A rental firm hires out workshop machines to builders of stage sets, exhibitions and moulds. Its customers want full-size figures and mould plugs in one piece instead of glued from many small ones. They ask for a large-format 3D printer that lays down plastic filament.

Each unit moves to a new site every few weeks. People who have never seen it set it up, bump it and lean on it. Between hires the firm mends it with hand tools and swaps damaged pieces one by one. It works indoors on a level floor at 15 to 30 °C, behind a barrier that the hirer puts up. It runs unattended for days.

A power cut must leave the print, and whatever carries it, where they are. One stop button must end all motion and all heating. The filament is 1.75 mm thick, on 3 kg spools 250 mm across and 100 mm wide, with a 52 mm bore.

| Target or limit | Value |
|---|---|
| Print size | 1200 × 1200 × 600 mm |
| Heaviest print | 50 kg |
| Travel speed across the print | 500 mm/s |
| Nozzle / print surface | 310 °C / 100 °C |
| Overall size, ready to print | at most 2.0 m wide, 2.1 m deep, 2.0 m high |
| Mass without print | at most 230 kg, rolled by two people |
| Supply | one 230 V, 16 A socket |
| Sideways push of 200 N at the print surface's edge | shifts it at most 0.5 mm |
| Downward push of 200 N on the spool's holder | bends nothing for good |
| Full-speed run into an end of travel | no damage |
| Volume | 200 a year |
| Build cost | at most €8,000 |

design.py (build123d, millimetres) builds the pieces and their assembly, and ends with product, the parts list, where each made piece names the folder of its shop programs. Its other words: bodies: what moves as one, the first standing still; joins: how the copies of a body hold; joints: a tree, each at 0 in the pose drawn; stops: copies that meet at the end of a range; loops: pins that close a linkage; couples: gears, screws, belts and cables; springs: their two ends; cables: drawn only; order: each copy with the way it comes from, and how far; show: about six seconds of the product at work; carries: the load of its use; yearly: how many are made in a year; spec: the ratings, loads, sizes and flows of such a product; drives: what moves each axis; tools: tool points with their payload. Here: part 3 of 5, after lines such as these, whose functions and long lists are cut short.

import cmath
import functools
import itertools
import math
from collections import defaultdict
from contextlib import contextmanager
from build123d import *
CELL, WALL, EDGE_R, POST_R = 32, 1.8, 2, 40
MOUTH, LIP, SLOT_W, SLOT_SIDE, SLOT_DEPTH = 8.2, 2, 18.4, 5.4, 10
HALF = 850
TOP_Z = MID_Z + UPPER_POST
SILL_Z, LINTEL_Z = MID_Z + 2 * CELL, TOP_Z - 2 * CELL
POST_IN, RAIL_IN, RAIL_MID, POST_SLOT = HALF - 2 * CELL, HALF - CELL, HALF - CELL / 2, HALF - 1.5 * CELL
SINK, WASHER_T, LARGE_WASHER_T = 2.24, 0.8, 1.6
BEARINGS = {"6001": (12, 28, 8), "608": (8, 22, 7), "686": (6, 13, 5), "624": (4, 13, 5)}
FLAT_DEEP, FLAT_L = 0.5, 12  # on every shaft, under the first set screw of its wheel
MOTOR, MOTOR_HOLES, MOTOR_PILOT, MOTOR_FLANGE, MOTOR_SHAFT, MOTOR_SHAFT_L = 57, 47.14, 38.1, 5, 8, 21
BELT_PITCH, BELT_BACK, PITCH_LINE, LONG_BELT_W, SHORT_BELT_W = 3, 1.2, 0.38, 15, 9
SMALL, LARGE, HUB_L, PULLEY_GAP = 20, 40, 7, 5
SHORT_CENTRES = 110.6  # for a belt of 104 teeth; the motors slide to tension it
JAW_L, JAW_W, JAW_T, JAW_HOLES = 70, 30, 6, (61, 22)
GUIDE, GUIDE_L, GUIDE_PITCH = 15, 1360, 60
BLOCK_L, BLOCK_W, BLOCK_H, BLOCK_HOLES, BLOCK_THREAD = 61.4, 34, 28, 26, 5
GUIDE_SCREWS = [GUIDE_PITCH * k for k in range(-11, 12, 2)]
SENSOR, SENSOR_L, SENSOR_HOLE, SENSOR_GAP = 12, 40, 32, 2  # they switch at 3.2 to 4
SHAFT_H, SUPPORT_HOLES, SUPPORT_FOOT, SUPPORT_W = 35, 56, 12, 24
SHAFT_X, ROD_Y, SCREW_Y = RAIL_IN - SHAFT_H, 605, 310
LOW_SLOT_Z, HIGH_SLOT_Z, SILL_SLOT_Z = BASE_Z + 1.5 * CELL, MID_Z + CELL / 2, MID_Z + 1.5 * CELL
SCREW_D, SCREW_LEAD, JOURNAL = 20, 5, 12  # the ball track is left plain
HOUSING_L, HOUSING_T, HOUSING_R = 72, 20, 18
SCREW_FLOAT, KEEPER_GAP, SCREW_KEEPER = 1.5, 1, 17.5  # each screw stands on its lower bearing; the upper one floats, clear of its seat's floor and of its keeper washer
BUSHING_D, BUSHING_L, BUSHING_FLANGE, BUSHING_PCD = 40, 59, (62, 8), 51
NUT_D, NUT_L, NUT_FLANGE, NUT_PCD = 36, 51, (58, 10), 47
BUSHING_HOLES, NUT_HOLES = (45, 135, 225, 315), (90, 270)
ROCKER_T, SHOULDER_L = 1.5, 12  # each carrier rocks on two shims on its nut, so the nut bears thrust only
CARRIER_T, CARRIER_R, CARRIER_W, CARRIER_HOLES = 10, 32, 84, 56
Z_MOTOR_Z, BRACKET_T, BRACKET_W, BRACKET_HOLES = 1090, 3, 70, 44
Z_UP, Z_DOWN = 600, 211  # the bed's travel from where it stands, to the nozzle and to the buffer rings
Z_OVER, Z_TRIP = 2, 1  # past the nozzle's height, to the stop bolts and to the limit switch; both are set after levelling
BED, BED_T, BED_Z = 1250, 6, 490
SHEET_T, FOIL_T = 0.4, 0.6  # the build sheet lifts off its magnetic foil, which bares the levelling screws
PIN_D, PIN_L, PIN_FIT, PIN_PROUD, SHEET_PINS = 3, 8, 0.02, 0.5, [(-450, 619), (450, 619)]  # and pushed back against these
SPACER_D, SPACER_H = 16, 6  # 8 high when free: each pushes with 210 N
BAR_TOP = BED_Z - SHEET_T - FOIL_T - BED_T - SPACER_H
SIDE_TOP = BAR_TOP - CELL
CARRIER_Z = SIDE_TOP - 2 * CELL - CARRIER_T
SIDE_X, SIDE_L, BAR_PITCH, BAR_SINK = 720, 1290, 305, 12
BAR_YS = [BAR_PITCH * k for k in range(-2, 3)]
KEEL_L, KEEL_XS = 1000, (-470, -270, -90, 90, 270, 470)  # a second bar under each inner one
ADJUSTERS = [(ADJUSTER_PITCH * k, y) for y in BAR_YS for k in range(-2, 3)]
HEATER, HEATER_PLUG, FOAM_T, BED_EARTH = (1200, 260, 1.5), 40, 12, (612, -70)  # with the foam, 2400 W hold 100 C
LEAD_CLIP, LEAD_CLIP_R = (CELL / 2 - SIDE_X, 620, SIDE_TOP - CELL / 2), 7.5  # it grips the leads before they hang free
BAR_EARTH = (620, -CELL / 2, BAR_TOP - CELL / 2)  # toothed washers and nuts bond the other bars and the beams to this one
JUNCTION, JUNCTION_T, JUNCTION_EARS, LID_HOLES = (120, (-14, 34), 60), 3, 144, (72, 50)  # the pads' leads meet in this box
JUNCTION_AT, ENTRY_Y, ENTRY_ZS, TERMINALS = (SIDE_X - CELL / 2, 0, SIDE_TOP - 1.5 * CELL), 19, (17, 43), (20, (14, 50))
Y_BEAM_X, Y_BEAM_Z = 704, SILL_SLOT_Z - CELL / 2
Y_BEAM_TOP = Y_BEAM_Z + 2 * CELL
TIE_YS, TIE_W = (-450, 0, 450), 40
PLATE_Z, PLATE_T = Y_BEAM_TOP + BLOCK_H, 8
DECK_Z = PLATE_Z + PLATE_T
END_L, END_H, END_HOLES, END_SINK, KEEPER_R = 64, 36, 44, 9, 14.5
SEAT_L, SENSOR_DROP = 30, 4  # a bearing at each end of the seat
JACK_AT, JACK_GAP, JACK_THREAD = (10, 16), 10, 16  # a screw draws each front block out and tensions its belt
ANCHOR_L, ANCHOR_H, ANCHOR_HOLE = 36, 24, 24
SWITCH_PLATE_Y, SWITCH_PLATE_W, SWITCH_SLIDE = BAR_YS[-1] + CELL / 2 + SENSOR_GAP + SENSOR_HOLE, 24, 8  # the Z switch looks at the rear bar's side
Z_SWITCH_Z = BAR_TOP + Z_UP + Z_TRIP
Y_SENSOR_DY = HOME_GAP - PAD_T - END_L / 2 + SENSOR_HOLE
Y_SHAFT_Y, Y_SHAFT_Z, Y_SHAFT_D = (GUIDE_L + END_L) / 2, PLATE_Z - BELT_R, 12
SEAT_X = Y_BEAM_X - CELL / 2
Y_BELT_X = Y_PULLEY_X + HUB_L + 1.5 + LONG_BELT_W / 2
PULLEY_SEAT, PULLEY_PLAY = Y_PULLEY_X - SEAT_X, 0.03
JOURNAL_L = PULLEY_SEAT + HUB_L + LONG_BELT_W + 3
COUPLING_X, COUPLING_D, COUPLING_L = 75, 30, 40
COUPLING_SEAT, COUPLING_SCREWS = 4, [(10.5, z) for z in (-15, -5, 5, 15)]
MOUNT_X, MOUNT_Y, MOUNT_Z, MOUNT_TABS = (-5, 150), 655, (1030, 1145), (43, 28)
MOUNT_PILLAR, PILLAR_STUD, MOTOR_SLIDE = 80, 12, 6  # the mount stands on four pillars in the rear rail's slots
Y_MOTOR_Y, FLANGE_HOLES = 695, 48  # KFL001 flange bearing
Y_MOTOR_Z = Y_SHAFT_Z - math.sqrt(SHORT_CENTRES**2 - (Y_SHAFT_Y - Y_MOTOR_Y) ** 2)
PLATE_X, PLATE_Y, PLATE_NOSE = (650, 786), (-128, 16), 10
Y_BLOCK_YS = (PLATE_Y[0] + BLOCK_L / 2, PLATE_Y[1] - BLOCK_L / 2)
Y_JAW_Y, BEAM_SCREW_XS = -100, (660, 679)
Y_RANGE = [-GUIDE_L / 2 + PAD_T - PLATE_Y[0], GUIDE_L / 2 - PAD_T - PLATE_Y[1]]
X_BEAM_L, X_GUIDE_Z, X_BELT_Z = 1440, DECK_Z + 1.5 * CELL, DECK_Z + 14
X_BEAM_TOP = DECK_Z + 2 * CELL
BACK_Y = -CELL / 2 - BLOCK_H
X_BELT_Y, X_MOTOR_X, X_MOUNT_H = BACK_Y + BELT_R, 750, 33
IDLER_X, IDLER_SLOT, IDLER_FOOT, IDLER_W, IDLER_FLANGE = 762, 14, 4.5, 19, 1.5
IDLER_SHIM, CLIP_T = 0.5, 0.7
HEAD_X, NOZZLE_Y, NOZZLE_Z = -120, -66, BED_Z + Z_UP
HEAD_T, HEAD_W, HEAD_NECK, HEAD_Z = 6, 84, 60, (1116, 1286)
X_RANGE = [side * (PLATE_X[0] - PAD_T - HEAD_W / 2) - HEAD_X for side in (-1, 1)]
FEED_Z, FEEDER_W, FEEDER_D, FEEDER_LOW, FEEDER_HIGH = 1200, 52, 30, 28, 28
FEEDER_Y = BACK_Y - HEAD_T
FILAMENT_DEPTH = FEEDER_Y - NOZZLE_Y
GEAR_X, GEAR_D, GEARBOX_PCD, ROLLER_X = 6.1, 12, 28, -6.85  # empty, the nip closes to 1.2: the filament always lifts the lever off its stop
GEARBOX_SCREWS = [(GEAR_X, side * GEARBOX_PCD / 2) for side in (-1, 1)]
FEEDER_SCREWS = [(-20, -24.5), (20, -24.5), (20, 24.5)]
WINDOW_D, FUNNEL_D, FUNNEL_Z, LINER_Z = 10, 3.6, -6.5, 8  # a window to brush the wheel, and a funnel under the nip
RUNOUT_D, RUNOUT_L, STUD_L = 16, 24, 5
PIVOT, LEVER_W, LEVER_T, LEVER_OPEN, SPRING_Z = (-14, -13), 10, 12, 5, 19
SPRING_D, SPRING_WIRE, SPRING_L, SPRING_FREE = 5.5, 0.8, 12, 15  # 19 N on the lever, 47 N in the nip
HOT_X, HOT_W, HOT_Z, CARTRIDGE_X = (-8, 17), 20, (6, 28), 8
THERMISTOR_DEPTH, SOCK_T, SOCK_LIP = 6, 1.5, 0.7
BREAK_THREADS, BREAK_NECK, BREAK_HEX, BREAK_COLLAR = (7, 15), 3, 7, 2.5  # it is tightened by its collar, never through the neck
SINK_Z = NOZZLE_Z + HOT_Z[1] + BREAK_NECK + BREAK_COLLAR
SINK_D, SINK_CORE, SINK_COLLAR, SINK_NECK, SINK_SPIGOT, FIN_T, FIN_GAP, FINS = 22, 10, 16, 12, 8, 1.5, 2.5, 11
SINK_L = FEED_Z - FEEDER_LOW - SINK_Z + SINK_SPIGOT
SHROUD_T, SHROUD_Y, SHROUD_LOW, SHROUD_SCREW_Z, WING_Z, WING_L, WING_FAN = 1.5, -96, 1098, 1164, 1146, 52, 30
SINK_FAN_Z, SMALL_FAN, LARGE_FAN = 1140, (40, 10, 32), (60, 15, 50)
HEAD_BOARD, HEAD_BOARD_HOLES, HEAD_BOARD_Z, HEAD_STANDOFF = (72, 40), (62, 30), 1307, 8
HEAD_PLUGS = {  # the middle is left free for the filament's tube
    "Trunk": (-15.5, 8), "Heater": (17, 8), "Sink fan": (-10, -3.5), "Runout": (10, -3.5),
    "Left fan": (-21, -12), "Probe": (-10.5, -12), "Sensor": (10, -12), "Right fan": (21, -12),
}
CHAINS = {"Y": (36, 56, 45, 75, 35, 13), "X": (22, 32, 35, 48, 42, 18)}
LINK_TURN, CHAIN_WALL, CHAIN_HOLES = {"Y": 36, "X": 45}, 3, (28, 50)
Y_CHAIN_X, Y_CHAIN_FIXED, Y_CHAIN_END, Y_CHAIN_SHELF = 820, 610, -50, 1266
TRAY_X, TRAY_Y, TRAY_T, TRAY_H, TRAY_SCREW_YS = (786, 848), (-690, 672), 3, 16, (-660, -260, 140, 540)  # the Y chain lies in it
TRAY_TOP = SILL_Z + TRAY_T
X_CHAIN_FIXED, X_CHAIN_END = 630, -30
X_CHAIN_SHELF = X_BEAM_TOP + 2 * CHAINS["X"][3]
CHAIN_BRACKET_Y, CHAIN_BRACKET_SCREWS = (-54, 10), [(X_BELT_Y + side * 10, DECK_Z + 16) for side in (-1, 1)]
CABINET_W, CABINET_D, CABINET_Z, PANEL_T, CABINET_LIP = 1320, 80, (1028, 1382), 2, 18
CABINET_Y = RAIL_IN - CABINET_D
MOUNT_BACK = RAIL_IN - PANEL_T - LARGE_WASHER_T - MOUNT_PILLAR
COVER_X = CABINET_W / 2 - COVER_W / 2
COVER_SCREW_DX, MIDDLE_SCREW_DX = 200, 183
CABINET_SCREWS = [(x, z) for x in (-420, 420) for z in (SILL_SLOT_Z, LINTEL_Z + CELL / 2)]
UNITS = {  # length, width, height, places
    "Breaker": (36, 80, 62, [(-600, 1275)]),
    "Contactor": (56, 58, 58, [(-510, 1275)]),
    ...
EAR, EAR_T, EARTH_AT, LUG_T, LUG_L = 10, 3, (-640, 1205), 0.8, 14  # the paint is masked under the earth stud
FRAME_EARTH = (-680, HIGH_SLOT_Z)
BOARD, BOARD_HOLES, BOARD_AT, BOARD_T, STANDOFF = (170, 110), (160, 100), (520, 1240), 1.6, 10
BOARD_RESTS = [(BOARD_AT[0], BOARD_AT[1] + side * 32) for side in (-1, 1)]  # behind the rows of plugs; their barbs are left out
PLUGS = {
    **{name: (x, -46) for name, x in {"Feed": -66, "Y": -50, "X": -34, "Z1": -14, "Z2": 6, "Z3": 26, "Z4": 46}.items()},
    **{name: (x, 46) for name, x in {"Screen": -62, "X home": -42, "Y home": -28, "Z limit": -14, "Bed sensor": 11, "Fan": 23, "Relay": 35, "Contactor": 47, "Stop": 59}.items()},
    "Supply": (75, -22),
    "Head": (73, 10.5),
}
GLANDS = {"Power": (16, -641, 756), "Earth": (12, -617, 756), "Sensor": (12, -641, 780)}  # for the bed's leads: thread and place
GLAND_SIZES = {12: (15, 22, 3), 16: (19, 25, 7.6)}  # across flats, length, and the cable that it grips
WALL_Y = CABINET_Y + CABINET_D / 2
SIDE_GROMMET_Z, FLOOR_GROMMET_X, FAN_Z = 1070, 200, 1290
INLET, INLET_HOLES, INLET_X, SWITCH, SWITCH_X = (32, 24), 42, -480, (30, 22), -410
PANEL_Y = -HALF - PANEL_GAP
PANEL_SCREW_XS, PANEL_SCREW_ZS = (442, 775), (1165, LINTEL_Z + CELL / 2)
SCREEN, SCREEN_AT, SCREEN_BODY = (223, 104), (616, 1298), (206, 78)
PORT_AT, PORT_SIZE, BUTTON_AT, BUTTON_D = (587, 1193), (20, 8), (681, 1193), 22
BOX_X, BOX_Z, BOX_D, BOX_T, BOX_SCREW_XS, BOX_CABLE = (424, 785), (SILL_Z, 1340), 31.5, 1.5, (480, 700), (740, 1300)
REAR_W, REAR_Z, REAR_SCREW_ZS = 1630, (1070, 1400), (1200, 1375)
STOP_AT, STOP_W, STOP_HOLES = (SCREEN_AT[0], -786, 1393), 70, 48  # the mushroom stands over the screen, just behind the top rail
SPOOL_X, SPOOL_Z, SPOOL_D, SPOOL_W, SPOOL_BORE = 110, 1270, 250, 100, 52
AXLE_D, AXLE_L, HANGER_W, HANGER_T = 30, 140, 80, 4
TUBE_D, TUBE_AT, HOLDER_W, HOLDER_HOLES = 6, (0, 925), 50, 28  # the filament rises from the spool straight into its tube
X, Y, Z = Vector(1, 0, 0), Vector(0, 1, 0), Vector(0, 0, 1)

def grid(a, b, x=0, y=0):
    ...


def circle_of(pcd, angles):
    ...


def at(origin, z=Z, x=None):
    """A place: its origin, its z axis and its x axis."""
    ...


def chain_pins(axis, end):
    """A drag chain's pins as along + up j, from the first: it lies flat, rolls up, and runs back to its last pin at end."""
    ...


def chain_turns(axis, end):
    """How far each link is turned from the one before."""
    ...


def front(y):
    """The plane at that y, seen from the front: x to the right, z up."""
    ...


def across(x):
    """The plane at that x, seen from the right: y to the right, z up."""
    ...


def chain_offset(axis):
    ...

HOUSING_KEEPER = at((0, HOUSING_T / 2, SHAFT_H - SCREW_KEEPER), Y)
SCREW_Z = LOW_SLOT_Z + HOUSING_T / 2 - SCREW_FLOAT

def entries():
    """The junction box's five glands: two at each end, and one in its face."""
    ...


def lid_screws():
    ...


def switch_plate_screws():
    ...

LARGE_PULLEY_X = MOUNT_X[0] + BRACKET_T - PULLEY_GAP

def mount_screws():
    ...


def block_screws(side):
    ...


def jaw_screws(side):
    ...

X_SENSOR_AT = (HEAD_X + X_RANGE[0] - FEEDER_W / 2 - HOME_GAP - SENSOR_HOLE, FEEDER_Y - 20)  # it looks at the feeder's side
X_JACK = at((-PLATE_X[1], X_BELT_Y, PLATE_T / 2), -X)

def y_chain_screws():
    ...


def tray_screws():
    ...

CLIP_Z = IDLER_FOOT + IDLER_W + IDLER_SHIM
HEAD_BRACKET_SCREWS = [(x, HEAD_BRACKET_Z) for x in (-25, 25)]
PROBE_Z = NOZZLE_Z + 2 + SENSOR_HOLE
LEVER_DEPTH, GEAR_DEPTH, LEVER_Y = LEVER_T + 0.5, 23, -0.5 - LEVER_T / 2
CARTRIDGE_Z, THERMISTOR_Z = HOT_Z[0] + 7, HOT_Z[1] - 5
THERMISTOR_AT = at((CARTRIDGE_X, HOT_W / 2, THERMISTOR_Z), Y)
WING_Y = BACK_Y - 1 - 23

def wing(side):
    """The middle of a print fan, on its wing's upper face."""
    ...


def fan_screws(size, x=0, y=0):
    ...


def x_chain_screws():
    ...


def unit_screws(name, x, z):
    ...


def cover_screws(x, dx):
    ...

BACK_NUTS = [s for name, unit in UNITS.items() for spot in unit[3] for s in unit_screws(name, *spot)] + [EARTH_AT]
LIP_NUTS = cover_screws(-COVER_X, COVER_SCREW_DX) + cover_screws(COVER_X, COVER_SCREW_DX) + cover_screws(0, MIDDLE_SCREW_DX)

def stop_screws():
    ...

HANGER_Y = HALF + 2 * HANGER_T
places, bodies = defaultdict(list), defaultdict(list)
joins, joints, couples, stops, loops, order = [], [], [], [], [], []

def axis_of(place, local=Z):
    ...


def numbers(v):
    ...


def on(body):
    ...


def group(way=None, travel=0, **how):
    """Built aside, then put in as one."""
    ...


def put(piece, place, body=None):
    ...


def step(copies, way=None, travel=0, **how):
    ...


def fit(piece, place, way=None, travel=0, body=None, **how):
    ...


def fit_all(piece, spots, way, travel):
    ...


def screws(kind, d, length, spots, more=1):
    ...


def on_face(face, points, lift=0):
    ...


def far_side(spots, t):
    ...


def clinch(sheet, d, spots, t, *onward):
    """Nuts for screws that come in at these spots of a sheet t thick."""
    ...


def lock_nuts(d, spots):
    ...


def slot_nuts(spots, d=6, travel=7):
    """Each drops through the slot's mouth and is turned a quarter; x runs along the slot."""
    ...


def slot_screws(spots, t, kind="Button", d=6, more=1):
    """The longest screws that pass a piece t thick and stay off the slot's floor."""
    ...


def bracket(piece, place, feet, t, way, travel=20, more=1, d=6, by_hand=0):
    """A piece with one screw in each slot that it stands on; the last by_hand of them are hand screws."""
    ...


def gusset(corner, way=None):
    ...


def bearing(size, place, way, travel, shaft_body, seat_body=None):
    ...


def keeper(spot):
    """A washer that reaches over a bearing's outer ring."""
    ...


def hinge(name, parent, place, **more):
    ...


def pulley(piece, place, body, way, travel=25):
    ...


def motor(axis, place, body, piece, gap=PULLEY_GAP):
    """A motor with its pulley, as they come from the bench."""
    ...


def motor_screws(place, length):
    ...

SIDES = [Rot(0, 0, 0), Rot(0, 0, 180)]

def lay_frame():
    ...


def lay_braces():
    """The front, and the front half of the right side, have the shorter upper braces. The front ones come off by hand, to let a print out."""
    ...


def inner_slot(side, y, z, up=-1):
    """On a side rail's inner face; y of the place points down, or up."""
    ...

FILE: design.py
def pair(spot, pitch):
    return on_face(spot, [(-pitch / 2, 0), (pitch / 2, 0)])


def lay_rod(side, y):
    line, feet = side * Pos(SHAFT_X, y, 0), [inner_slot(side, y, z) for z in (LOW_SLOT_Z, HIGH_SLOT_Z)]
    bolts = [spot for foot in feet for spot in pair(foot, SUPPORT_HOLES)]
    slot_nuts(bolts)
    with group(axis_of(side, -X), 80):
        rod = fit("Rod", line * Pos(0, 0, (LOW_SLOT_Z + HIGH_SLOT_Z) / 2))
        bushing = fit("Bushing", line * Pos(0, 0, CARRIER_Z), -Z, 330, "bed")
        with on("bed"):
            fit("Rod carrier", line * Pos(0, 0, CARRIER_Z), Z, 760)
            screws("Button", 5, 16, on_face(line * at((0, 0, CARRIER_Z - BUSHING_FLANGE[1]), -Z), circle_of(BUSHING_PCD, BUSHING_HOLES)))
        ring = fit("Buffer ring", line * Pos(0, 0, LOW_SLOT_Z + SUPPORT_W / 2), -Z, 40)
        for foot, way in zip(feet, (-Z, Z)):
            joins.append([fit("Rod support", foot, way, SUPPORT_W + 2), rod, "clamp"])
            screws("Cap", 6, 30, [foot * at((13, 0, 53), X)])
    slot_screws(bolts, SUPPORT_FOOT, "Cap", more=120)
    return bushing, ring


def lay_screw(side, sign, k):
    y, spin, rotor = sign * SCREW_Y, f"z screw {k}", f"z rotor {k}"
    line, feet = side * Pos(SHAFT_X, y, 0), [inner_slot(side, y, LOW_SLOT_Z, 1), inner_slot(side, y, HIGH_SLOT_Z)]
    bolts = [spot for foot in feet for spot in pair(foot, SUPPORT_HOLES)]
    slot_nuts(bolts)
    with group(axis_of(side, -X), 80):
        screw, nut = step([put("Ball screw", line * Pos(0, 0, SCREW_Z) * Rot(0, 0, 180), spin), put("Ball nut", line * Pos(0, 0, CARRIER_Z - ROCKER_T), "bed")])
        with on("bed"):
            rockers = on_face(line * at((0, 0, CARRIER_Z), -Z), circle_of(NUT_PCD, NUT_HOLES))
            fit_all("Rocker shim", rockers, Z, NUT_L)
            fit("Nut carrier", line * Pos(0, 0, CARRIER_Z), Z, 760)
            fit_all("Shoulder screw", rockers, -Z, 2 * SHOULDER_L)
        for foot, way, deeper in zip(feet, (-Z, Z), (SCREW_FLOAT, KEEPER_GAP)):
            _, inner = bearing("6001", foot * at((0, HOUSING_T / 2 - deeper, SHAFT_H), -Y), way, 50, spin)
            joins.append([inner, screw, "press"])
            fit("Screw housing", foot, way, 50)
        keeper(feet[1] * HOUSING_KEEPER)
        large = pulley("Large pulley", line * Pos(0, 0, Z_MOTOR_Z + PULLEY_GAP) * Rot(0, 0, 180), spin, Z)
    slot_screws(bolts, SUPPORT_FOOT, "Cap", more=120)
    motor_y = y - sign * SHORT_CENTRES
    face, bolts = side * Pos(SHAFT_X, motor_y, Z_MOTOR_Z), pair(inner_slot(side, motor_y, SILL_SLOT_Z), BRACKET_HOLES)
    slot_nuts(bolts)
    with group(axis_of(side, -X), 80):
        case, shaft, small = motor("Z", face, rotor, "Small pulley")
        fit("Z bracket", face, Z, 30)
        motor_screws(face, 16)
        lock_nuts(4, on_face(face, grid(MOTOR_HOLES, MOTOR_HOLES), BRACKET_T))
    slot_screws(bolts, BRACKET_T)
    belt = fit("Short belt", face * Pos(0, 0, PULLEY_GAP + HUB_L + 1.5 + SHORT_BELT_W / 2) * Rot(0, 0, 90 * sign), in_place="wound")
    hinge(spin, "frame", line * Pos(0, 0, LOW_SLOT_Z))
    hinge(rotor, "frame", face)
    couples.append({"follows": spin, "drive": "z", "ratio": -360 / SCREW_LEAD, "between": [screw, nut], "unit": True})
    couples.append({"follows": rotor, "drive": spin, "between": [small, large], "belt": belt})


def earth_stud(face, lugs, d, length):
    fit(f"Lock washer M{d}", face, axis_of(face), 10)
    for k in range(lugs):
        fit(f"Earth lug M{d}", face * Pos(0, 0, (k + 1) * LUG_T) * Rot(0, 0, 90 * k), axis_of(face), 10)
    screws("Button", d, length, [face * Pos(0, 0, (lugs + 1) * LUG_T)])


def bar_screws(spots):
    """Through a bar, from its slot's floor; the washers' teeth bite through the anodising."""
    seat = CELL - SLOT_DEPTH
    fit_all("Lock washer M6", [spot * Pos(0, 0, seat) for spot in spots], axis_of(spots[0]), SLOT_DEPTH + 2)
    slot_screws(spots, seat + LUG_T, "Cap")


def lay_bar(y):
    with group(Z, 1000):
        fit("Bed bar", at((0, y, BAR_TOP - CELL / 2), X, Y))
        fit_all("Slot nut", [Pos(x, y, BAR_TOP - LIP) for x, row in ADJUSTERS if row == y], X, 2 * SIDE_X)
        if y in BAR_YS[1:-1]:
            bolts = [at((x, y, SIDE_TOP), -Z) for x in KEEL_XS]
            slot_nuts(bolts)
            fit("Bed keel", at((0, y, SIDE_TOP - CELL / 2), X, -Y), -Z, 10)
            bar_screws(bolts)


JUNCTION_PLACE = at(JUNCTION_AT, -X, -Y)


def lay_junction():
    bolts, glands = pair(JUNCTION_PLACE, JUNCTION_EARS), [JUNCTION_PLACE * entry for entry in entries()]
    slot_nuts(bolts, 4)
    with group(-X, 30):
        fit("Junction box", JUNCTION_PLACE)
        for gland, nut in zip(glands, far_side(glands, JUNCTION_T)):
            fit("Gland nut M16", nut, -Z, 60)
            fit("Gland M16", gland, axis_of(gland), 10)
    slot_screws(bolts, JUNCTION_T, d=4)
    fit("Junction lid", JUNCTION_PLACE, -Z, 10)
    screws("Button", 3, 8, [JUNCTION_PLACE * spot * Pos(0, 0, JUNCTION_T) for spot in lid_screws()])


def lay_bed():
    joints.append({"name": "z", "type": "slide", "on": "frame", "moves": "bed", "at": [0, 0, BED_Z], "axis": [0, 0, 1], "range": [-Z_DOWN, Z_UP + Z_OVER]})
    for n, side in enumerate(SIDES):
        for sign in (-1, 1):
            resting = lay_rod(side, sign * ROD_Y)
            lay_screw(side, sign, 2 * n + (sign > 0) + 1)
    stops.append({"joint": "z", "at": -Z_DOWN, "between": list(resting)})
    with on("bed"):
        for side in SIDES:
            bolts = [spot for y in (-ROD_Y, -SCREW_Y, SCREW_Y, ROD_Y) for spot in pair(side * at((SIDE_X, y, CARRIER_Z + CARRIER_T), -Z, Y), CARRIER_HOLES)]
            with group(Z, 1050):
                fit("Bed beam", side * at((SIDE_X, 0, SIDE_TOP - CELL), Y, X))
                slot_nuts(bolts)
            slot_screws(bolts, CARRIER_T)
        bolts = [at((x, y, SIDE_TOP), Z, Y) for x in (-SIDE_X, SIDE_X) for y in BAR_YS]
        slot_nuts(bolts)
        for y in BAR_YS:
            lay_bar(y)
        bar_screws(bolts)
        lay_junction()
        stud = at(BAR_EARTH, -Y, -X)
        slot_nuts([stud])
        earth_stud(stud, 2, 6, 10)
        bracket("Lead clip", at(LEAD_CLIP, X, Y), [at(LEAD_CLIP, X, Y)], 1.6, X, d=4)
        bolts = [Pos(x, y, BAR_TOP) for x, y in ADJUSTERS]
        fit_all("Bed spacer", bolts, Z, 10)
        with group(Z, 1000):
            plate = fit("Bed plate", Pos(0, 0, BAR_TOP + SPACER_H))
            bays = [Pos(0, y + BAR_PITCH / 2, BAR_TOP + SPACER_H) for y in BAR_YS[:-1]]
            heaters = fit_all("Heater", bays, -Z, 10)
            joins.extend([foam, heater, "glue"] for foam, heater in zip(fit_all("Insulation", bays, -Z, 20), heaters))
            earth_stud(at((*BED_EARTH, BAR_TOP + SPACER_H), -Z, Y), 1, 4, 6)
            joins.extend([pin, plate, "press"] for pin in fit_all("Sheet pin", on_face(Pos(0, 0, BED_Z + PIN_PROUD - PIN_L), SHEET_PINS), Z, PIN_L))
        slot_screws(bolts, SPACER_H + BED_T, "Sunk", 5)
        foil = fit("Magnetic foil", Pos(0, 0, BED_Z - SHEET_T - FOIL_T), Z, 1000)
        joins.extend([copy, plate, "glue"] for copy in (*heaters, foil))
        joins.append([fit("Build sheet", Pos(0, 0, BED_Z - SHEET_T), Z, 1000), foil, "magnet"])


def guided_beam(piece, place, seat, blocks, body):
    """A beam with its nut bar, profile rail and blocks; seat is the middle of the slot."""
    fit(piece, place)
    fit("Nut bar", seat * Pos(0, 0, -LIP), axis_of(seat, X), 1510)
    step([put("Guide", seat), *(put("Guide block", seat * Pos(s, 0, 0), body) for s in blocks)], axis_of(seat), 20)
    screws("Cap", 4, 16, on_face(seat, [(s, 0) for s in GUIDE_SCREWS], GUIDE - 5.3))


def sensor(place):
    fit("Sensor", place, axis_of(place), 15)
    screws("Cap", 3, 16, [place * Pos(0, 0, SENSOR)])


def lay_y_beams():
    joints.append({"name": "y", "type": "slide", "on": "frame", "moves": "gantry", "at": [0, 0, PLATE_Z], "axis": [0, 1, 0], "range": Y_RANGE})
    for side, sign in zip(SIDES, (1, -1)):
        with group(Z, 320):
            guided_beam("Y beam", side * at((Y_BEAM_X, 0, Y_BEAM_Z + CELL), Y, X), at((sign * Y_BEAM_X, 0, Y_BEAM_TOP), Z, Y), Y_BLOCK_YS, "gantry")
        for end in (-1, 1):
            gusset(side * at((Y_BEAM_X + CELL / 2, end * RAIL_IN, SILL_SLOT_Z), X, Y * -end), Z)
        for y in TIE_YS:
            bracket("Tie", side * Pos(Y_BEAM_X, y, Y_BEAM_Z), [side * at((Y_BEAM_X, y, Y_BEAM_Z), -Z, Y), inner_slot(side, y, HIGH_SLOT_Z)], BRACKET_T, -Z, 90, 50)
        spots = [side * at((Y_BEAM_X, end * BAR_PITCH, Y_BEAM_Z), -Z, Y) for end in (-1, 1)]
        slot_nuts(spots, travel=60)
        for spot in spots:
            with group(-Z, 60):
                buffer = fit("Buffer", spot)
                fit("Flange nut", spot, Z, 16)
    stops.append({"joint": "z", "at": Z_UP + Z_OVER, "between": ["Bed bar-2", buffer]})
    face = Y_BEAM_X + CELL / 2
    bracket("Switch plate", Pos(), [at((face, y, z), X, Y) for y, z in switch_plate_screws()], BRACKET_T, X)
    sensor(at((face + BRACKET_T, SWITCH_PLATE_Y, Z_SWITCH_Z), X, -Y))


def board(piece, sheet, behind, pitches, high):
    """On standoffs that are pressed in from behind the sheet."""
    joins.extend([post, sheet, "press"] for post in fit_all(f"Standoff {high}", on_face(behind, grid(*pitches)), axis_of(behind, -Z), high + 2))
    fit(piece, behind * Pos(0, 0, high), axis_of(behind), 20)
    screws("Cap", 3, 6, on_face(behind, grid(*pitches), high + BOARD_T))


def fan(piece, size, face, spots, length, sheet, t):
    clinch(sheet, 3, spots, t)
    fit(piece, face, axis_of(face), 12)
    screws("Cap", 3, length, [spot * Pos(0, 0, size[1]) for spot in spots])

def lay_cabinet():
    back, half, floor = front(RAIL_IN - PANEL_T).location, CABINET_W / 2, at((0, WALL_Y, CABINET_Z[0]), -Z)
    bolts, out = on_face(front(RAIL_IN).location, CABINET_SCREWS), [0, -CABINET_D, 0]
    slot_nuts(bolts + on_face(front(RAIL_IN).location, mount_screws()))
    with group(path=[[0, -10, 0], [0, 0, 400]]):
        cabinet = fit("Cabinet", Pos())
        clinch(cabinet, 4, on_face(back, BACK_NUTS), PANEL_T)
        for row, up in ((LIP_NUTS[::2], 1), (LIP_NUTS[1::2], -1)):
            clinch(cabinet, 4, on_face(front(CABINET_Y).location, row), PANEL_T, [0, 0, up * CABINET_LIP], out)
        clinch(cabinet, 3, pair(floor * Pos(INLET_X, 0), INLET_HOLES), PANEL_T, [0, 0, CABINET_LIP], out)
        for d, x, y in GLANDS.values():
            fit(f"Gland M{d}", at((x, y, CABINET_Z[0]), -Z), -Z, 10)
            fit(f"Gland nut M{d}", Pos(x, y, CABINET_Z[0] + PANEL_T), path=[[0, 0, CABINET_LIP], out])
        fan("Cabinet fan", LARGE_FAN, at((half - PANEL_T, WALL_Y - 2, FAN_Z), -X), [at((half - PANEL_T, y, z), -X) for y, z in fan_screws(LARGE_FAN, WALL_Y - 2, FAN_Z)], 20, cabinet, PANEL_T)
        for name, unit in UNITS.items():
            fit_all(name, on_face(back, unit[3]), -Y, CABINET_D)
            screws("Button", 4, 8, on_face(back, [s for spot in unit[3] for s in unit_screws(name, *spot)], EAR_T))
        earth_stud(back * Pos(*EARTH_AT) * Rot(0, 0, -90), 2, 4, 8)
        joins.extend([rest, cabinet, "press"] for rest in fit_all("Board rest", on_face(back, BOARD_RESTS), -Y, CABINET_D))
        board("Controller", cabinet, back * Pos(*BOARD_AT, -PANEL_T), BOARD_HOLES, STANDOFF)
        fit("Inlet", floor * Pos(INLET_X, 0), -Z, 25)
        screws("Button", 3, 8, pair(floor * Pos(INLET_X, 0, 3), INLET_HOLES))
        joins.append([fit("Main switch", floor * Pos(SWITCH_X, 0), -Z, 20), cabinet, "snap"])
        for spot in [at((side * half, WALL_Y, SIDE_GROMMET_Z), X * -side) for side in (-1, 1)] + [Pos(FLOOR_GROMMET_X, WALL_Y, CABINET_Z[0])]:
            fit("Large grommet", spot, axis_of(spot, -Z), 8)
    slot_screws(bolts, PANEL_T, more=100)
    fit_all("Washer M6", on_face(back, mount_screws()), -Y, CABINET_D)
    fit_all("Long pillar", on_face(back, mount_screws(), LARGE_WASHER_T), -Y, CABINET_D + PILLAR_STUD)
    stud = front(RAIL_IN).location * Pos(*FRAME_EARTH) * Rot(0, 0, 180)
    slot_nuts([stud])
    earth_stud(stud, 1, 6, 10)
    face = front(CABINET_Y - PANEL_T).location
    for piece, x, dx in (("Middle cover", 0, MIDDLE_SCREW_DX), ("Cover", -COVER_X, COVER_SCREW_DX), ("Cover", COVER_X, COVER_SCREW_DX)):
        fit(piece, Pos(x, 0, 0), -Y, 30)
        fit_all("Lock washer M4", on_face(face, cover_screws(x, dx)), -Y, 10)  # their teeth earth the cover through its paint
        screws("Button", 4, 8, on_face(face, cover_screws(x, dx), LUG_T))


def journal(piece, axle, body):
    """A shaft with two bearings pressed on by their inner rings, and a sleeve between each pair of rings."""
    shaft, way, wide = fit(piece, axle, body=body), axis_of(axle), BEARINGS["608"][2]
    for z in (0, SEAT_L - wide):
        if z:
            fit("Inner sleeve", axle * Pos(0, 0, wide), way, JOURNAL_L, body)
            fit("Outer sleeve", axle * Pos(0, 0, wide), way, JOURNAL_L, "frame")
        _, inner = bearing("608", axle * Pos(0, 0, z), way, JOURNAL_L + 2, body, "frame")
        joins.append([inner, shaft, "press"])
    return shaft


def end_block(side, y, body):
    """It slides over its shaft's bearings; it gives the pulley and the end pad."""
    bolts, axle = pair(side * at((Y_BEAM_X, y, Y_BEAM_TOP), Z, Y), END_HOLES), side * at((SEAT_X, y, Y_SHAFT_Z), X, Z)
    out, end = axis_of(axle), math.copysign(1, y)
    slot_nuts(bolts)
    with group(out, JOURNAL_L + 4):
        name = fit("End block", side * Pos(Y_BEAM_X, y, Y_BEAM_TOP))
        pad = fit("Large pad", side * at((Y_BEAM_X, end * GUIDE_L / 2, PLATE_Z - PLATE_T / 2), Y * end), axis_of(side, Y * -end), 5)
        if body != "y shaft":
            with group(-out, JOURNAL_L + 2):
                journal("Idler shaft", axle, body)
    joins.append([pad, name, "glue"])
    slot_screws(bolts, END_H - END_SINK, "Cap")
    keeper(side * at((SEAT_X, y + KEEPER_R, Y_SHAFT_Z), -X))
    fit("Shim 8", axle * Pos(0, 0, SEAT_L), out, 30, body)
    return pulley("Wide pulley", axle * Pos(0, 0, PULLEY_SEAT), body, out, 30), pad


def tensioner(sign):
    anchor = Pos(sign * Y_BEAM_X, -Y_SHAFT_Y - END_L / 2 - JACK_GAP, Y_BEAM_TOP)
    bracket("Belt anchor", anchor, [anchor * at((0, -ANCHOR_HOLE, 0), Z, Y)], BRACKET_T, Z)
    screws("Cap", 4, 25, [anchor * at((sign * JACK_AT[0], -BRACKET_T, JACK_AT[1]), -Y)])


def lay_y_drive():
    left, right = MOUNT_X
    face, line = at((left + BRACKET_T, Y_MOTOR_Y, Y_MOTOR_Z), -X), at((0, Y_SHAFT_Y, Y_SHAFT_Z), X, Z)
    with group(-Y, 100):
        fit("Y mount", Pos())
        with group(path=[[30, 0, 0], [0, 0, -80]]):
            case, shaft, small = motor("Y", face, "y rotor", "Small pulley")
        motor_screws(face, 16)
        fit_all("Washer M4", on_face(face, grid(MOTOR_HOLES, MOTOR_HOLES), BRACKET_T), -X, 10)
        lock_nuts(4, on_face(face, grid(MOTOR_HOLES, MOTOR_HOLES), BRACKET_T + WASHER_T))
        for x in (left + BRACKET_T, right):
            step([put("Flange housing", line * Pos(0, 0, x)), put("Flange insert", at((x + 0.5, Y_SHAFT_Y, Y_SHAFT_Z), X, -Y), "y shaft")], X, 20)
            screws("Button", 6, 16, pair(line * Pos(0, 0, x + 5), FLANGE_HOLES))
            lock_nuts(6, far_side(pair(line * Pos(0, 0, x), FLANGE_HOLES), BRACKET_T))
    screws("Button", 6, 12, on_face(front(MOUNT_BACK - BRACKET_T).location, mount_screws()))
    with on("y shaft"):
        with group(path=[[-92, 0, 0], [0, 0, 80], [92, 0, 0], [0, 0, 250]]):
            shafts = [journal("Left shaft", at((-SEAT_X, Y_SHAFT_Y, Y_SHAFT_Z), -X, Z), "y shaft")]
            large = pulley("Large pulley", at((LARGE_PULLEY_X, Y_SHAFT_Y, Y_SHAFT_Z), -X, Z), "y shaft", X, 110)
        middle = at((COUPLING_X, Y_SHAFT_Y, Y_SHAFT_Z), X, Y)
        coupling = fit("Coupling", middle, path=[[22, 0, 0], [0, 0, 60]])
        with group(X, 110):
            shafts.append(journal("Right shaft", at((SEAT_X, Y_SHAFT_Y, Y_SHAFT_Z), X, Z), "y shaft"))
        screws("Cap", 4, 12, [middle * at((x, COUPLING_SEAT, z), Y) for x, z in COUPLING_SCREWS])  # tightened with the gantry square against the front pads
        joins.extend([coupling, shaft, "clamp"] for shaft in shafts)
        screws("Set", 3, 4, [at((x + 14, Y_SHAFT_Y - Y_SHAFT_D / 2 - 4, Y_SHAFT_Z), -Y) for x in (left + BRACKET_T, right)])
    reach = Vector(0, Y_SHAFT_Y - Y_MOTOR_Y, Y_SHAFT_Z - Y_MOTOR_Z)
    belt = fit("Short belt", at(axis_of(face) * (PULLEY_GAP + HUB_L + 1.5 + SHORT_BELT_W / 2) + face.position, X, reach), in_place="wound")
    hinge("y shaft", "frame", line)
    hinge("y rotor", "frame", at(face.position, X))
    couples.append({"follows": "y rotor", "drive": "y shaft", "between": [small, large], "belt": belt})
    for k, (side, sign) in enumerate(zip(SIDES, (1, -1))):
        wheels, idler = [], f"y idler {k + 1}"
        for y, body in ((sign * Y_SHAFT_Y, "y shaft"), (-sign * Y_SHAFT_Y, idler)):
            wheel, pad = end_block(side, y, body)
            wheels.append(wheel)
            if sign > 0:
                stops.append({"joint": "y", "at": Y_RANGE[y > 0], "between": [f"Guide block-{1 + (y > 0)}", pad]})
        tensioner(sign)
        belt = fit("Y belt", at((sign * Y_BELT_X, -Y_SHAFT_Y, Y_SHAFT_Z), X, Y), in_place="wound")
        hinge(idler, "frame", at((sign * SEAT_X, -Y_SHAFT_Y, Y_SHAFT_Z), X))
        couples.append({"follows": idler, "drive": "y shaft", "between": wheels[::-1], "belt": belt})
    couples.append({"follows": "y shaft", "drive": "y", "between": ["Belt jaw-1", "Wide pulley-1"], "belt": "Y belt-1"})
    sensor(at((Y_BEAM_X - CELL / 2, Y_SHAFT_Y + Y_SENSOR_DY, Y_BEAM_TOP + END_H - SENSOR_DROP), -X, -Y))


def lay_gantry():
    joints.append({"name": "x", "type": "slide", "on": "gantry", "moves": "head", "at": [HEAD_X, BACK_Y, X_GUIDE_Z], "axis": [1, 0, 0], "range": X_RANGE})
    deck = Pos(0, 0, DECK_Z)
    for piece, sign in (("Right carriage", 1), ("Left carriage", -1)):
        plate = fit(piece, Pos(0, 0, PLATE_Z), Z, 220)
        screws("Sunk", 4, 12, on_face(deck, block_screws(sign)))
        fit("Belt jaw", at((sign * Y_BELT_X, Y_JAW_Y, PLATE_Z), Z, Y), path=[[0, 0, -4], [sign * 35, 0, 0]])
        screws("Cap", 3, 12, on_face(deck, jaw_screws(sign)))
        pad = fit("Pad", at((sign * PLATE_X[0], BACK_Y - HEAD_T / 2, PLATE_Z + PLATE_T / 2), X * sign), X * -sign, 5)
        joins.append([pad, plate, "glue"])
        stops.append({"joint": "x", "at": X_RANGE[sign > 0], "between": ["Head plate-1", pad]})
    bolts = [at((sign * x, 0, DECK_Z), -Z) for sign in (-1, 1) for x in BEAM_SCREW_XS]
    with group(Z, 220):
        guided_beam("X beam", at((0, 0, DECK_Z + CELL), X, Y), at((0, -CELL / 2, X_GUIDE_Z), -Y, X), [HEAD_X], "head")
        slot_nuts(bolts)
    step([put("Button screw M6x16", spot * Pos(0, 0, PLATE_T)) for spot in bolts], path=[[0, 0, -300], [0, -HALF - 20, 0]])
    fit("X mount", Pos(X_MOTOR_X, X_BELT_Y, DECK_Z), Z, 220)
    face = at((X_MOTOR_X, X_BELT_Y, DECK_Z + X_MOUNT_H), -Z)
    with group(Z, 220):
        case, shaft, small = motor("X", face, "x rotor", "Wide pulley", face.position.Z - X_BELT_Z - HUB_L - 1.5 - LONG_BELT_W / 2)
    motor_screws(face, 45)
    foot, wide = Pos(-IDLER_X, X_BELT_Y, DECK_Z), BEARINGS["686"][2]
    with group(Z, 220):
        fit("Idler post", foot)
        with group(Z, 30):
            idler = fit("Idler", foot * Pos(0, 0, IDLER_FOOT), body="x idler")
            for z, way in ((0, -Z), (IDLER_W - wide, Z)):
                if z:
                    fit("Idler sleeve", foot * Pos(0, 0, IDLER_FOOT + wide), Z, IDLER_W)
                outer, _ = bearing("686", foot * Pos(0, 0, IDLER_FOOT + z), way, 8, "gantry", "x idler")
                joins.append([outer, idler, "press"])
        fit("Shim 6", foot * Pos(0, 0, CLIP_Z - IDLER_SHIM), Z, 5)
        fit("Clip", foot * Pos(0, 0, CLIP_Z), -X, 12)
    screws("Cap", 3, 30, [Pos(0, 0, PLATE_Z) * X_JACK])
    fit("Flange nut", foot * at((0, 0, -PLATE_T), -Z), -Z, 12)
    belt = fit("X belt", Pos(-IDLER_X, X_BELT_Y, X_BELT_Z), in_place="wound")
    sensor(deck * Pos(*X_SENSOR_AT))
    with group(X, 80):
        clinch(fit("Chain bracket", Pos()), 4, on_face(Pos(0, 0, Y_CHAIN_SHELF), y_chain_screws()), BRACKET_T)
    screws("Button", 4, 10, on_face(across(X_MOTOR_X + MOTOR / 2).location, CHAIN_BRACKET_SCREWS, BRACKET_T))
    hinge("x rotor", "gantry", Pos(face.position))
    hinge("x idler", "gantry", foot)
    couples.append({"follows": "x rotor", "drive": "x", "between": ["Belt jaw-3", small], "belt": belt})
    couples.append({"follows": "x idler", "drive": "x rotor", "between": [idler, small], "belt": belt})


HEAD, FEEDER = Pos(HEAD_X, 0, 0), Pos(HEAD_X, FEEDER_Y, FEED_Z)
HOT_END = Pos(HEAD_X, NOZZLE_Y, NOZZLE_Z) * Rot(0, 0, -90)  # the block's long side points forward, out of the print fans' air
SPRING_AT = FEEDER * at((PIVOT[0] - LEVER_W / 2, LEVER_Y, SPRING_Z), -X)


def lay_hot_end():
    sink = Pos(HEAD_X, NOZZLE_Y, SINK_Z)
    with group(-Z, SINK_SPIGOT + 2):
        fit("Heat sink", sink)
        fit("Heat break", sink, -Z, 17)
        fit("Liner", sink * Pos(0, 0, BREAK_THREADS[1]), Z, SINK_L)
        fit("Heater block", HOT_END, -Z, 9)
        fit("Nozzle", HOT_END, -Z, 17)
        fit("Cartridge", HOT_END * at((CARTRIDGE_X, 0, CARTRIDGE_Z), Y), X, HOT_W + 2)
        screws("Set", 3, 5, [HOT_END * at((CARTRIDGE_X + 8, 0, CARTRIDGE_Z), X)])
        fit("Thermistor", HOT_END * THERMISTOR_AT, X, THERMISTOR_DEPTH)
        fit("Sock", HOT_END, -Z, HOT_Z[1] + 2 * SOCK_T)
    screws("Set", 4, 8, [FEEDER * at((0, -FILAMENT_DEPTH - SINK_NECK / 2 - 8, SINK_SPIGOT / 2 - FEEDER_LOW), -Y)])


def lay_feeder():
    feeder, face = fit("Feeder", FEEDER), FEEDER * at((GEAR_X, -FEEDER_D, 0), Y)
    with group(-Y, 25):
        step([put("Feed motor", face), put("Feed shaft", face * Pos(0, 0, 2.1), "feed")])
        with on("feed"):
            gear = face * Pos(0, 0, FEEDER_D - FILAMENT_DEPTH)
            fit("Feed gear", gear, Y, 12)
            screws("Set", 3, 3, [gear * at((MOTOR_SHAFT / 2 - FLAT_DEEP + 3, 0, 5), X)])
    screws("Cap", 3, 30, [FEEDER * at((x, -4, z), Y) for x, z in GEARBOX_SCREWS])
    pin = FEEDER * at((PIVOT[0], -20.5, PIVOT[1]), Y)
    joins.append([fit("Dowel", pin, Y, 22), feeder, "press"])
    roller = FEEDER * at((ROLLER_X, -LEVER_DEPTH, 0), -Y)
    with on("lever"), group(Y, 25):
        lever = fit("Lever", FEEDER)
        fit("Shim 4", roller, -Y, 5)
        bearing("624", roller * Pos(0, 0, 1), -Y, 5, "lever", "roller")
        screws("Cap", 4, 16, [roller * Pos(0, 0, 6)])
    for piece, z, travel in (("Short liner", LINER_Z, FEEDER_HIGH), ("Runout switch", FEEDER_HIGH, 7), ("Fitting", FEEDER_HIGH + RUNOUT_L, 7)):
        fit(piece, FEEDER * Pos(0, -FILAMENT_DEPTH, z), Z, travel)
    hinge("feed", "head", face)
    hinge("lever", "head", pin, range=[-LEVER_OPEN, 0])
    hinge("roller", "lever", roller)
    stops.extend({"joint": "lever", "at": end, "between": [lever, feeder]} for end in (-LEVER_OPEN, 0))


def print_fan(side):
    """The fan's screws draw its duct against the wing."""
    face = HEAD * wing(side)
    with group(axis_of(face, -Z), 12):
        duct = fit("Fan duct", HEAD * Pos(0, WING_Y, 0) * SIDES[side < 0] * Pos(0, -WING_Y, 0))
        joins.extend([insert, duct, "press"] for insert in fit_all("Insert", on_face(face, fan_screws(SMALL_FAN), -SHROUD_T), axis_of(face), 6))
    fit("Fan", face, axis_of(face), 12)
    screws("Cap", 3, 16, on_face(face, fan_screws(SMALL_FAN), SMALL_FAN[1]))


def lay_head():
    face = HEAD * front(FEEDER_Y).location
    fit("Belt jaw", at((HEAD_X, BACK_Y, X_BELT_Z), -Y, X), path=[[0, 4, 0], [0, 0, -40]])
    with group(-Y, 100):
        fit("Head plate", HEAD)
        with group(-Y, 20):
            lay_feeder()
            lay_hot_end()
        screws("Cap", 3, 35, on_face(FEEDER * front(-FEEDER_D).location, FEEDER_SCREWS))
        sensor(at((HEAD_X - 20, BACK_Y, PROBE_Z), Y, -Z))
        with group(-Y, 60):
            shroud = fit("Shroud", HEAD)
            fan("Fan", SMALL_FAN, at((HEAD_X, SHROUD_Y + SHROUD_T, SINK_FAN_Z), Y), [at((x, SHROUD_Y + SHROUD_T, z), Y) for x, z in fan_screws(SMALL_FAN, HEAD_X, SINK_FAN_Z)], 14, shroud, SHROUD_T)
            for side in (-1, 1):
                print_fan(side)
        for side in (-1, 1):
            screws("Button", 3, 8, [at((HEAD_X + side * (HEAD_NECK / 2 + SHROUD_T), BACK_Y - HEAD_T / 2, SHROUD_SCREW_Z), X * side)])
    screws("Cap", 4, 10, on_face(face, grid(BLOCK_HOLES, BLOCK_HOLES, 0, X_GUIDE_Z)))
    screws("Cap", 3, 12, on_face(face, grid(*JAW_HOLES, 0, X_BELT_Z)))
    fit("Spring", SPRING_AT, -X, 15)
    screws("Cap", 3, 30, [SPRING_AT * Pos(0, 0, SPRING_L)])
    with group(Z, 140):
        shelf = fit("Head bracket", HEAD)
        clinch(shelf, 4, on_face(HEAD * Pos(0, 0, X_CHAIN_SHELF), x_chain_screws()), BRACKET_T)
        board("Head board", shelf, face * Pos(0, HEAD_BOARD_Z), HEAD_BOARD_HOLES, HEAD_STANDOFF)
    screws("Button", 4, 8, on_face(face, HEAD_BRACKET_SCREWS, BRACKET_T))


CHAIN_ROOTS = {"Y": at((Y_CHAIN_X, Y_CHAIN_FIXED, TRAY_TOP + CHAINS["Y"][0] / 2), Z, -Y), "X": at((X_CHAIN_FIXED, 0, X_BEAM_TOP + CHAINS["X"][0] / 2), Z, -X)}
CHAIN_ENDS = {"Y": complex(Y_CHAIN_FIXED - Y_CHAIN_END, Y_CHAIN_SHELF - TRAY_TOP), "X": complex(X_CHAIN_FIXED - HEAD_X - X_CHAIN_END, X_CHAIN_SHELF - X_BEAM_TOP)}


def lay_tray():
    bolts = [at((x, y, SILL_Z), Z, Y) for x, y in tray_screws()]
    slot_nuts(bolts, 3)
    fit("Chain tray", Pos(), path=[[0, 0, 4], [80, 0, 0]])
    slot_screws(bolts, TRAY_T, "Sunk", 3)


def lay_chain(axis, fixed, carried, tray=0):
    """The links snap together one by one; those that ever lift are bodies on limp hinges."""
    high, _, pitch, _, count, resting = CHAINS[axis]
    root, pins, turns = CHAIN_ROOTS[axis], chain_pins(axis, CHAIN_ENDS[axis]), chain_turns(axis, CHAIN_ENDS[axis])
    bolts = on_face(root, [(-d, chain_offset(axis)) for d in CHAIN_HOLES], -high / 2 - tray)
    with on(fixed):
        slot_nuts(bolts, 4)
    if tray:
        lay_tray()
    links, body = [put(f"{axis} chain foot", root * Pos(-pitch, 0, 0), fixed)], fixed
    for k in range(count):
        place = root * Pos(pins[k].real, 0, pins[k].imag) * Rot(0, -sum(turns[: k + 1]), 0)
        if k >= resting:
            parent, body = body, f"{axis.lower()} link {k + 1}"
            hinge(body, parent, place * at((0, 0, 0), -Y), range=[round(-turns[k] - 2 * (k > resting), 1), round(LINK_TURN[axis] - turns[k], 1)], limp=True)
        links.append(put(f"{axis} chain link", place, body))
    last = root * Pos(pins[-1].real, 0, pins[-1].imag) * Rot(0, 180, 0)
    for link in (*links, put(f"{axis} chain head", last, carried)):
        step([link], in_place="opened")  # each link's cheeks spring over the pins of the one before
    loops.append({"between": [body, carried], "at": numbers(last.position), "axis": numbers(axis_of(last, Y))})
    with on(fixed):
        slot_screws(bolts, CHAIN_WALL + tray, d=4, more=high)
    with on(carried):
        screws("Button", 4, 8, on_face(last * at((0, 0, high / 2 - CHAIN_WALL), -Z), [(d, 0) for d in CHAIN_HOLES]), high)


def panel_button(piece, face, t):
    fit(piece, face, axis_of(face), 36)
    fit("Button nut", face * at((0, 0, -t), -Z), axis_of(face, -Z), 36)


def lay_panels():
    bolts, face = [Pos(x, -RAIL_MID, SILL_Z) for x in BOX_SCREW_XS], front(PANEL_Y - PANEL_T).location
    slot_nuts(bolts)
    with group(-Y, 50):
        fit("Screen box", Pos())
        pillars = [at((x, BOX_D - BOX_T - HALF, PANEL_SCREW_ZS[0]), -Y) for x in PANEL_SCREW_XS]
        fit_all("Pillar", pillars, -Y, 46)
        screws("Button", 4, 8, [spot * at((0, 0, -BOX_T), -Z) for spot in pillars])
        fit("Small grommet", front(BOX_D - HALF).location * Pos(*BOX_CABLE), Y, 8)
    slot_screws(bolts, BOX_T)
    fit_all("Panel spacer", on_face(front(-HALF).location, itertools.product(PANEL_SCREW_XS, PANEL_SCREW_ZS)), -Y, 10)
    with group(-Y, 40):
        panel = fit("Screen panel", Pos())
        screen = step([put(piece, face * Pos(*SCREEN_AT, -PANEL_T)) for piece in ("Screen", "Screen glass")], Y, 20)[0]
        joins.extend([[screen, panel, "glue"], [fit("USB port", face * Pos(*PORT_AT), -Y, 26), panel, "clamp"]])  # foam tape holds the screen; the port's clips are left out
        panel_button("Power button", face * Pos(*BUTTON_AT), PANEL_T)
    for z, length in zip(PANEL_SCREW_ZS, (12, 20)):
        screws("Button", 4, length, on_face(face, [(x, z) for x in PANEL_SCREW_XS]))
    bolts = [at((x, -RAIL_IN, z), Y) for x, z in stop_screws()]
    slot_nuts(bolts)
    with group(Y, 30):
        fit("Stop bracket", Pos())
        panel_button("Stop button", Pos(STOP_AT), BRACKET_T)
    slot_screws(bolts, BRACKET_T)
    bracket("Rear panel", Pos(), [at((side * POST_SLOT, HALF, z), Y, Z) for side in (-1, 1) for z in REAR_SCREW_ZS], BOX_T, Y)
    bracket("Tube holder", Pos(0, 0, TOP_Z), pair(Pos(TUBE_AT[0], RAIL_MID, TOP_Z), HOLDER_HOLES), HANGER_T, Z)
    fit("Fitting", Pos(*TUBE_AT, TOP_Z + HANGER_T), Z, 7)
    bolts, root = pair(Pos(SPOOL_X, RAIL_MID, TOP_Z), 50), at((SPOOL_X, HANGER_Y + HANGER_T, SPOOL_Z), Y)
    slot_nuts(bolts)
    with group(Y, 45):
        fit("Spool hanger", Pos(SPOOL_X, 0, 0))
        axle = fit("Spool axle", root, Y, 10)
        screws("Button", 8, 20, [root * at((0, 0, -HANGER_T), -Z)])
    slot_screws(bolts, HANGER_T)
    hang = (SPOOL_BORE - AXLE_D) / 2
    joins.append([fit("Spool", Pos(0, (AXLE_L - SPOOL_W) / 2 - 3, -hang) * root, path=[[0, 0, hang], [0, AXLE_L, 0]]), axle, "rests"])


lay_frame()
lay_braces()
lay_bed()
lay_y_beams()
lay_cabinet()
lay_y_drive()
with on("gantry"):
    lay_gantry()
with on("head"):
    lay_head()
lay_chain("Y", "frame", "gantry", TRAY_T)
lay_chain("X", "gantry", "head")
lay_panels()


def copies(piece, shape):
    return [shape.moved(place) for place in places[piece]]


def show(*moves):
    steps, pose = [], {"x": 0, "y": 0, "z": 0, "feed": 0}
    drawn = {axis: chain_turns(axis, end) for axis, end in CHAIN_ENDS.items()}
    for goal, seconds in moves:
        start, count = dict(pose), max(1, *(math.ceil(abs(goal.get(a, pose[a]) - pose[a]) / 60) for a in "xy"))
        for n in range(1, count + 1):
            move = {name: round(start[name] + (value - start[name]) * n / count, 2) for name, value in goal.items()}
            pose.update(move)
            for axis in (a for a in CHAINS if a.lower() in goal):
                turns = chain_turns(axis, CHAIN_ENDS[axis] - pose[axis.lower()])
                move.update({f"{axis.lower()} link {k + 1}": round(turns[k] - drawn[axis][k], 3) for k in range(CHAINS[axis][5], len(turns))})
            steps.append({"move": move, "seconds": round(seconds / count, 3), "steady": count > 1})
    return steps


# ---------------------------------------------------------------- wiring

BEND, TUBE_R, TUBE_TOP = 3.8, 250, 1690  # a cable's bend radius, in diameters; the filament tube's, and how high it arches
BLUE, RED, SHEATH, LEAD = "#7fb2d9 plastic", "#c8281e plastic", "#9a9b9d plastic", "black rubber"
LIVE, NEUTRAL, EARTH = "#6b3f23 plastic", "#2456a8 plastic", "#4c9a2a plastic"
SLOT_IN = 5.5  # where a cable lies under a slot's mouth
LOOP_Z = 650  # where the bed's leads begin to hang free
lanes = itertools.count()


def laid(body, r, corners):
    """A cable's points along straight runs with rounded corners."""
    corners = [Vector(c) for c in corners]
    ways = [(b - a).normalized() for a, b in zip(corners, corners[1:])]
    points = [(corners[0], ways[0])]
    for corner, a, b in zip(corners[1:], ways, ways[1:]):
        half = math.radians(a.get_angle(b)) / 2
        if half > 0.4:
            points += [(corner - a * r * math.tan(half), a), (corner + (b - a).normalized() * r * (1 / math.cos(half) - 1), (a + b).normalized())]
        elif half > 0.01:
            points.append((corner - a * r * math.tan(half), a))
        points.append((corner + b * r * math.tan(half), b))
    return [[body, numbers(p), numbers(way)] for p, way in (*points, (corners[-1], ways[-1]))]


def cable(d, finish, *runs, r=None):
    """Each run is (body, corners), or (chain, how far to the side of its middle)."""
    return {"d": d, "finish": finish, "through": [p for name, run in runs for p in (chained(name, run) if name in CHAINS else laid(name, r or BEND * d, run))]}


def chained(axis, side):
    pitch, resting = CHAINS[axis][2], CHAINS[axis][5]
    links = list(enumerate(places[f"{axis} chain link"]))[resting - 1 :]
    owner = lambda k: next(body for body, members in bodies.items() if f"{axis} chain link-{k + 1}" in members)
    return [[owner(k), numbers((link * Pos(pitch / 2, side, 0)).position), numbers(axis_of(link, X))] for k, link in links]


def crossing(d, a, b):
    """Joins two ends in the cabinet, in a lane of its own behind the covers; each end is listed from its terminal."""
    n = next(lanes)
    y = CABINET_Y + 1 + d / 2 + (n * 3.1) % (27 if d < 3 else {3: 16, 4: 13}.get(d, 2))
    (xa, za), (xb, zb) = ((end[-1][0], end[-1][-1]) for end in (a, b))
    knee = [(xa, y, zb)] if min(abs(xa - xb), abs(za - zb)) > 2.1 * BEND * d else []
    return [*a[:-1], (xa, y, za), *knee, (xb, y, zb), *b[-2::-1]]


def wire(d, finish, a, b):
    return cable(d, finish, ("frame", crossing(d, a, b)))


def clamp(name, k, n=0):
    """The k-th terminal of a unit; wires come from below."""
    length, wide, high, spots = UNITS[name]
    x, y, z = spots[n][0] + 8 - length // 2 + 10 * k, RAIL_IN - PANEL_T - high + 11, spots[n][1] - wide / 2
    return [(x, y, z), (x, y, z - 24), (x, z - 24 - k % 3 * 3)] if high < 50 else [(x, y, z), (x, y, z - 14), (x, z - 34 - 3 * k)]


def plug(name):
    x, z = BOARD_AT[0] + PLUGS[name][0], BOARD_AT[1] + PLUGS[name][1]
    return [(x, RAIL_IN - STANDOFF - BOARD_T, z), (x, z)]


def tab(x, dy, high):
    """A tab of the inlet or the main switch."""
    low = CABINET_Z[0]
    return [(x, WALL_Y + dy, low + high), (x, WALL_Y + dy, low + high + 16), (x, low + high + 34)]


def lug(k, d=4):
    mouth, out = ((places[f"Earth lug M{d}"][k] * Pos(x, 0, 2.2)).position for x in (LUG_L, LUG_L + 14))
    return [tuple(mouth), tuple(out), (out.X, out.Z)]


def twin(lead, finishes=(RED, LEAD)):
    """Both wires of a pair, side by side."""
    shift = lambda p, side: numbers(Vector(p) + Vector(1, 1, 1) * (side * 0.35 * lead["d"]))
    return [{**lead, "finish": finish, "through": [[body, shift(p, side), way] for body, p, way in lead["through"]]} for side, finish in zip((-1, 1), finishes)]


def outside(side, dy, dz, reach, beyond):
    """From a cable's far end, in through a side grommet; beyond is listed outward, for the right side."""
    y, z, wall = WALL_Y + dy, SIDE_GROMMET_Z + dz, CABINET_W / 2
    return [(side * x, y, z) for x, y, z in (*beyond[::-1], (wall + reach, y, z), (wall - 30, y, z))] + [(side * (wall - 95), z + 1.4 * dy)]


def z_motor_lead(side, sign):
    """In an outer slot of the Y beam: the upper one leads to the front motor."""
    face, z, y = Y_BEAM_X + CELL / 2, SILL_SLOT_Z + CELL * (sign < 0), sign * (SCREW_Y - SHORT_CENTRES - MOTOR / 2)
    leave, low = y - sign * 45, Z_MOTOR_Z - 40
    way = [(face + 24 - 4 * sign, 705, SIDE_GROMMET_Z + 10), (face + 24 - 4 * sign, 660, z), (face + 20, 585, z), (face - SLOT_IN, 540, z), (face - SLOT_IN, leave + 35, z), (face + 14, leave, z), (SHAFT_X, leave, z - 10 * (sign < 0)), (SHAFT_X, leave, low), (SHAFT_X, y, low)]
    return outside(side, -4 * sign - 5, 9, 84 - 4 * sign, way)


Y_CHAIN_LOW, Y_CHAIN_HIGH = TRAY_TOP + CHAINS["Y"][0] / 2, Y_CHAIN_SHELF + CHAINS["Y"][0] / 2
X_CHAIN_LOW, X_CHAIN_HIGH = X_BEAM_TOP + CHAINS["X"][0] / 2, X_CHAIN_SHELF + CHAINS["X"][0] / 2


def to_gantry(d, start, dy, dz, u, *beyond):
    """From a terminal in the cabinet through the Y chain, u from its middle."""
    x = Y_CHAIN_X + u
    way = [(x - 40, 738, SIDE_GROMMET_Z + dz), (x - 30, 732, Y_CHAIN_LOW), (x, 695, Y_CHAIN_LOW), (x, Y_CHAIN_FIXED, Y_CHAIN_LOW)]
    return ("frame", crossing(d, start, outside(1, dy, dz, 85 + u, way))), ("Y", u), ("gantry", [(x, Y_CHAIN_END + 15, Y_CHAIN_HIGH), (x, 45 + u / 2, Y_CHAIN_HIGH), *beyond])


def into_x_chain(u, v):
    return (748, 45 + u / 2, X_CHAIN_LOW + 6), (706, v, X_CHAIN_LOW), (X_CHAIN_FIXED, v, X_CHAIN_LOW)


def on_head(*points):
    return [(HEAD_X + x, y, z) for x, y, z in points]


def from_x_chain(v, reach, *beyond):
    return ("X", -v), ("head", on_head((X_CHAIN_END + 12, v, X_CHAIN_HIGH), (reach, v, X_CHAIN_HIGH), *beyond))


def head_plug(name, y):
    x, z = HEAD_PLUGS[name][0], HEAD_BOARD_Z + HEAD_PLUGS[name][1]
    return (x, FEEDER_Y - HEAD_STANDOFF - BOARD_T, z), (x, y, z)


def head_lead(d, finish, name, x, y, *beyond):
    """From the head board, down beside the feeder."""
    start, bend = head_plug(name, y)
    lead = cable(d, finish, ("head", on_head(start, bend, (bend[0], y, 1265), (x, y, 1235), (x, y, 1190), *beyond)))
    return [lead] if d >= 3 else twin(lead, (finish, LEAD))


def print_fan_lead(side, name):
    edge = wing(side) * Pos(0, side * SMALL_FAN[0] / 2, SMALL_FAN[1] / 2)
    return head_lead(1.2, RED, name, side * 38, -80, tuple(edge.position + Vector(-side * 5, 0, 5)), tuple(edge.position))

def bed_lead(name, finish, end, way, dz, held, *beyond):
    """From the bed's middle bar, along its left beam, through the clip (held: its place in the loop), and hanging free up to its gland."""
    (size, *gland), floor = GLANDS[name], CABINET_Z[0]
    d, bar, y = GLAND_SIZES[size][2], BAR_TOP - CELL / 2 + dz, way * (CELL / 2 - SLOT_IN)
    x, z = LEAD_CLIP[0] - SLOT_IN, SIDE_TOP - CELL + way * CELL / 2 + dz
    u, w = LEAD_CLIP[0] + LEAD_CLIP_R + held[0], SIDE_TOP - CELL + held[1]
    run = [*beyond, (560, y, bar), (-590, y, bar), (-640, y + way * 30, bar), (-665, y + way * 45, z), (-680, 90, z), (x, 140, z), (x, 440, z), (u, 510, z), (u, 580, w), (u, 705 + held[1], w), (u, 705 + held[1], w - 120)]
    turn = floor + (22 if name == "Sensor" else 55 + 2.5 * d)
    rise = [(*gland, LOOP_Z), (*gland, turn)]
    fixed = crossing(d, [*rise, (gland[0] + 80, turn)], end) if name == "Sensor" else [*rise, (*end[0][:2], turn), end[0]]
    return cable(d, finish, ("bed", run), ("frame", fixed))


def mains(a, b):
    return twin(wire(3, LIVE, a, b), (LIVE, NEUTRAL))


def entry(k, reach=None):
    """On the line of one of the junction box's glands: reach before its wall, or at the terminals."""
    inside = TERMINALS[1][1] - JUNCTION[2] if k == 4 else TERMINALS[0] - JUNCTION[0] / 2
    return tuple((JUNCTION_PLACE * entries()[k] * Pos(0, 0, reach or inside)).position)
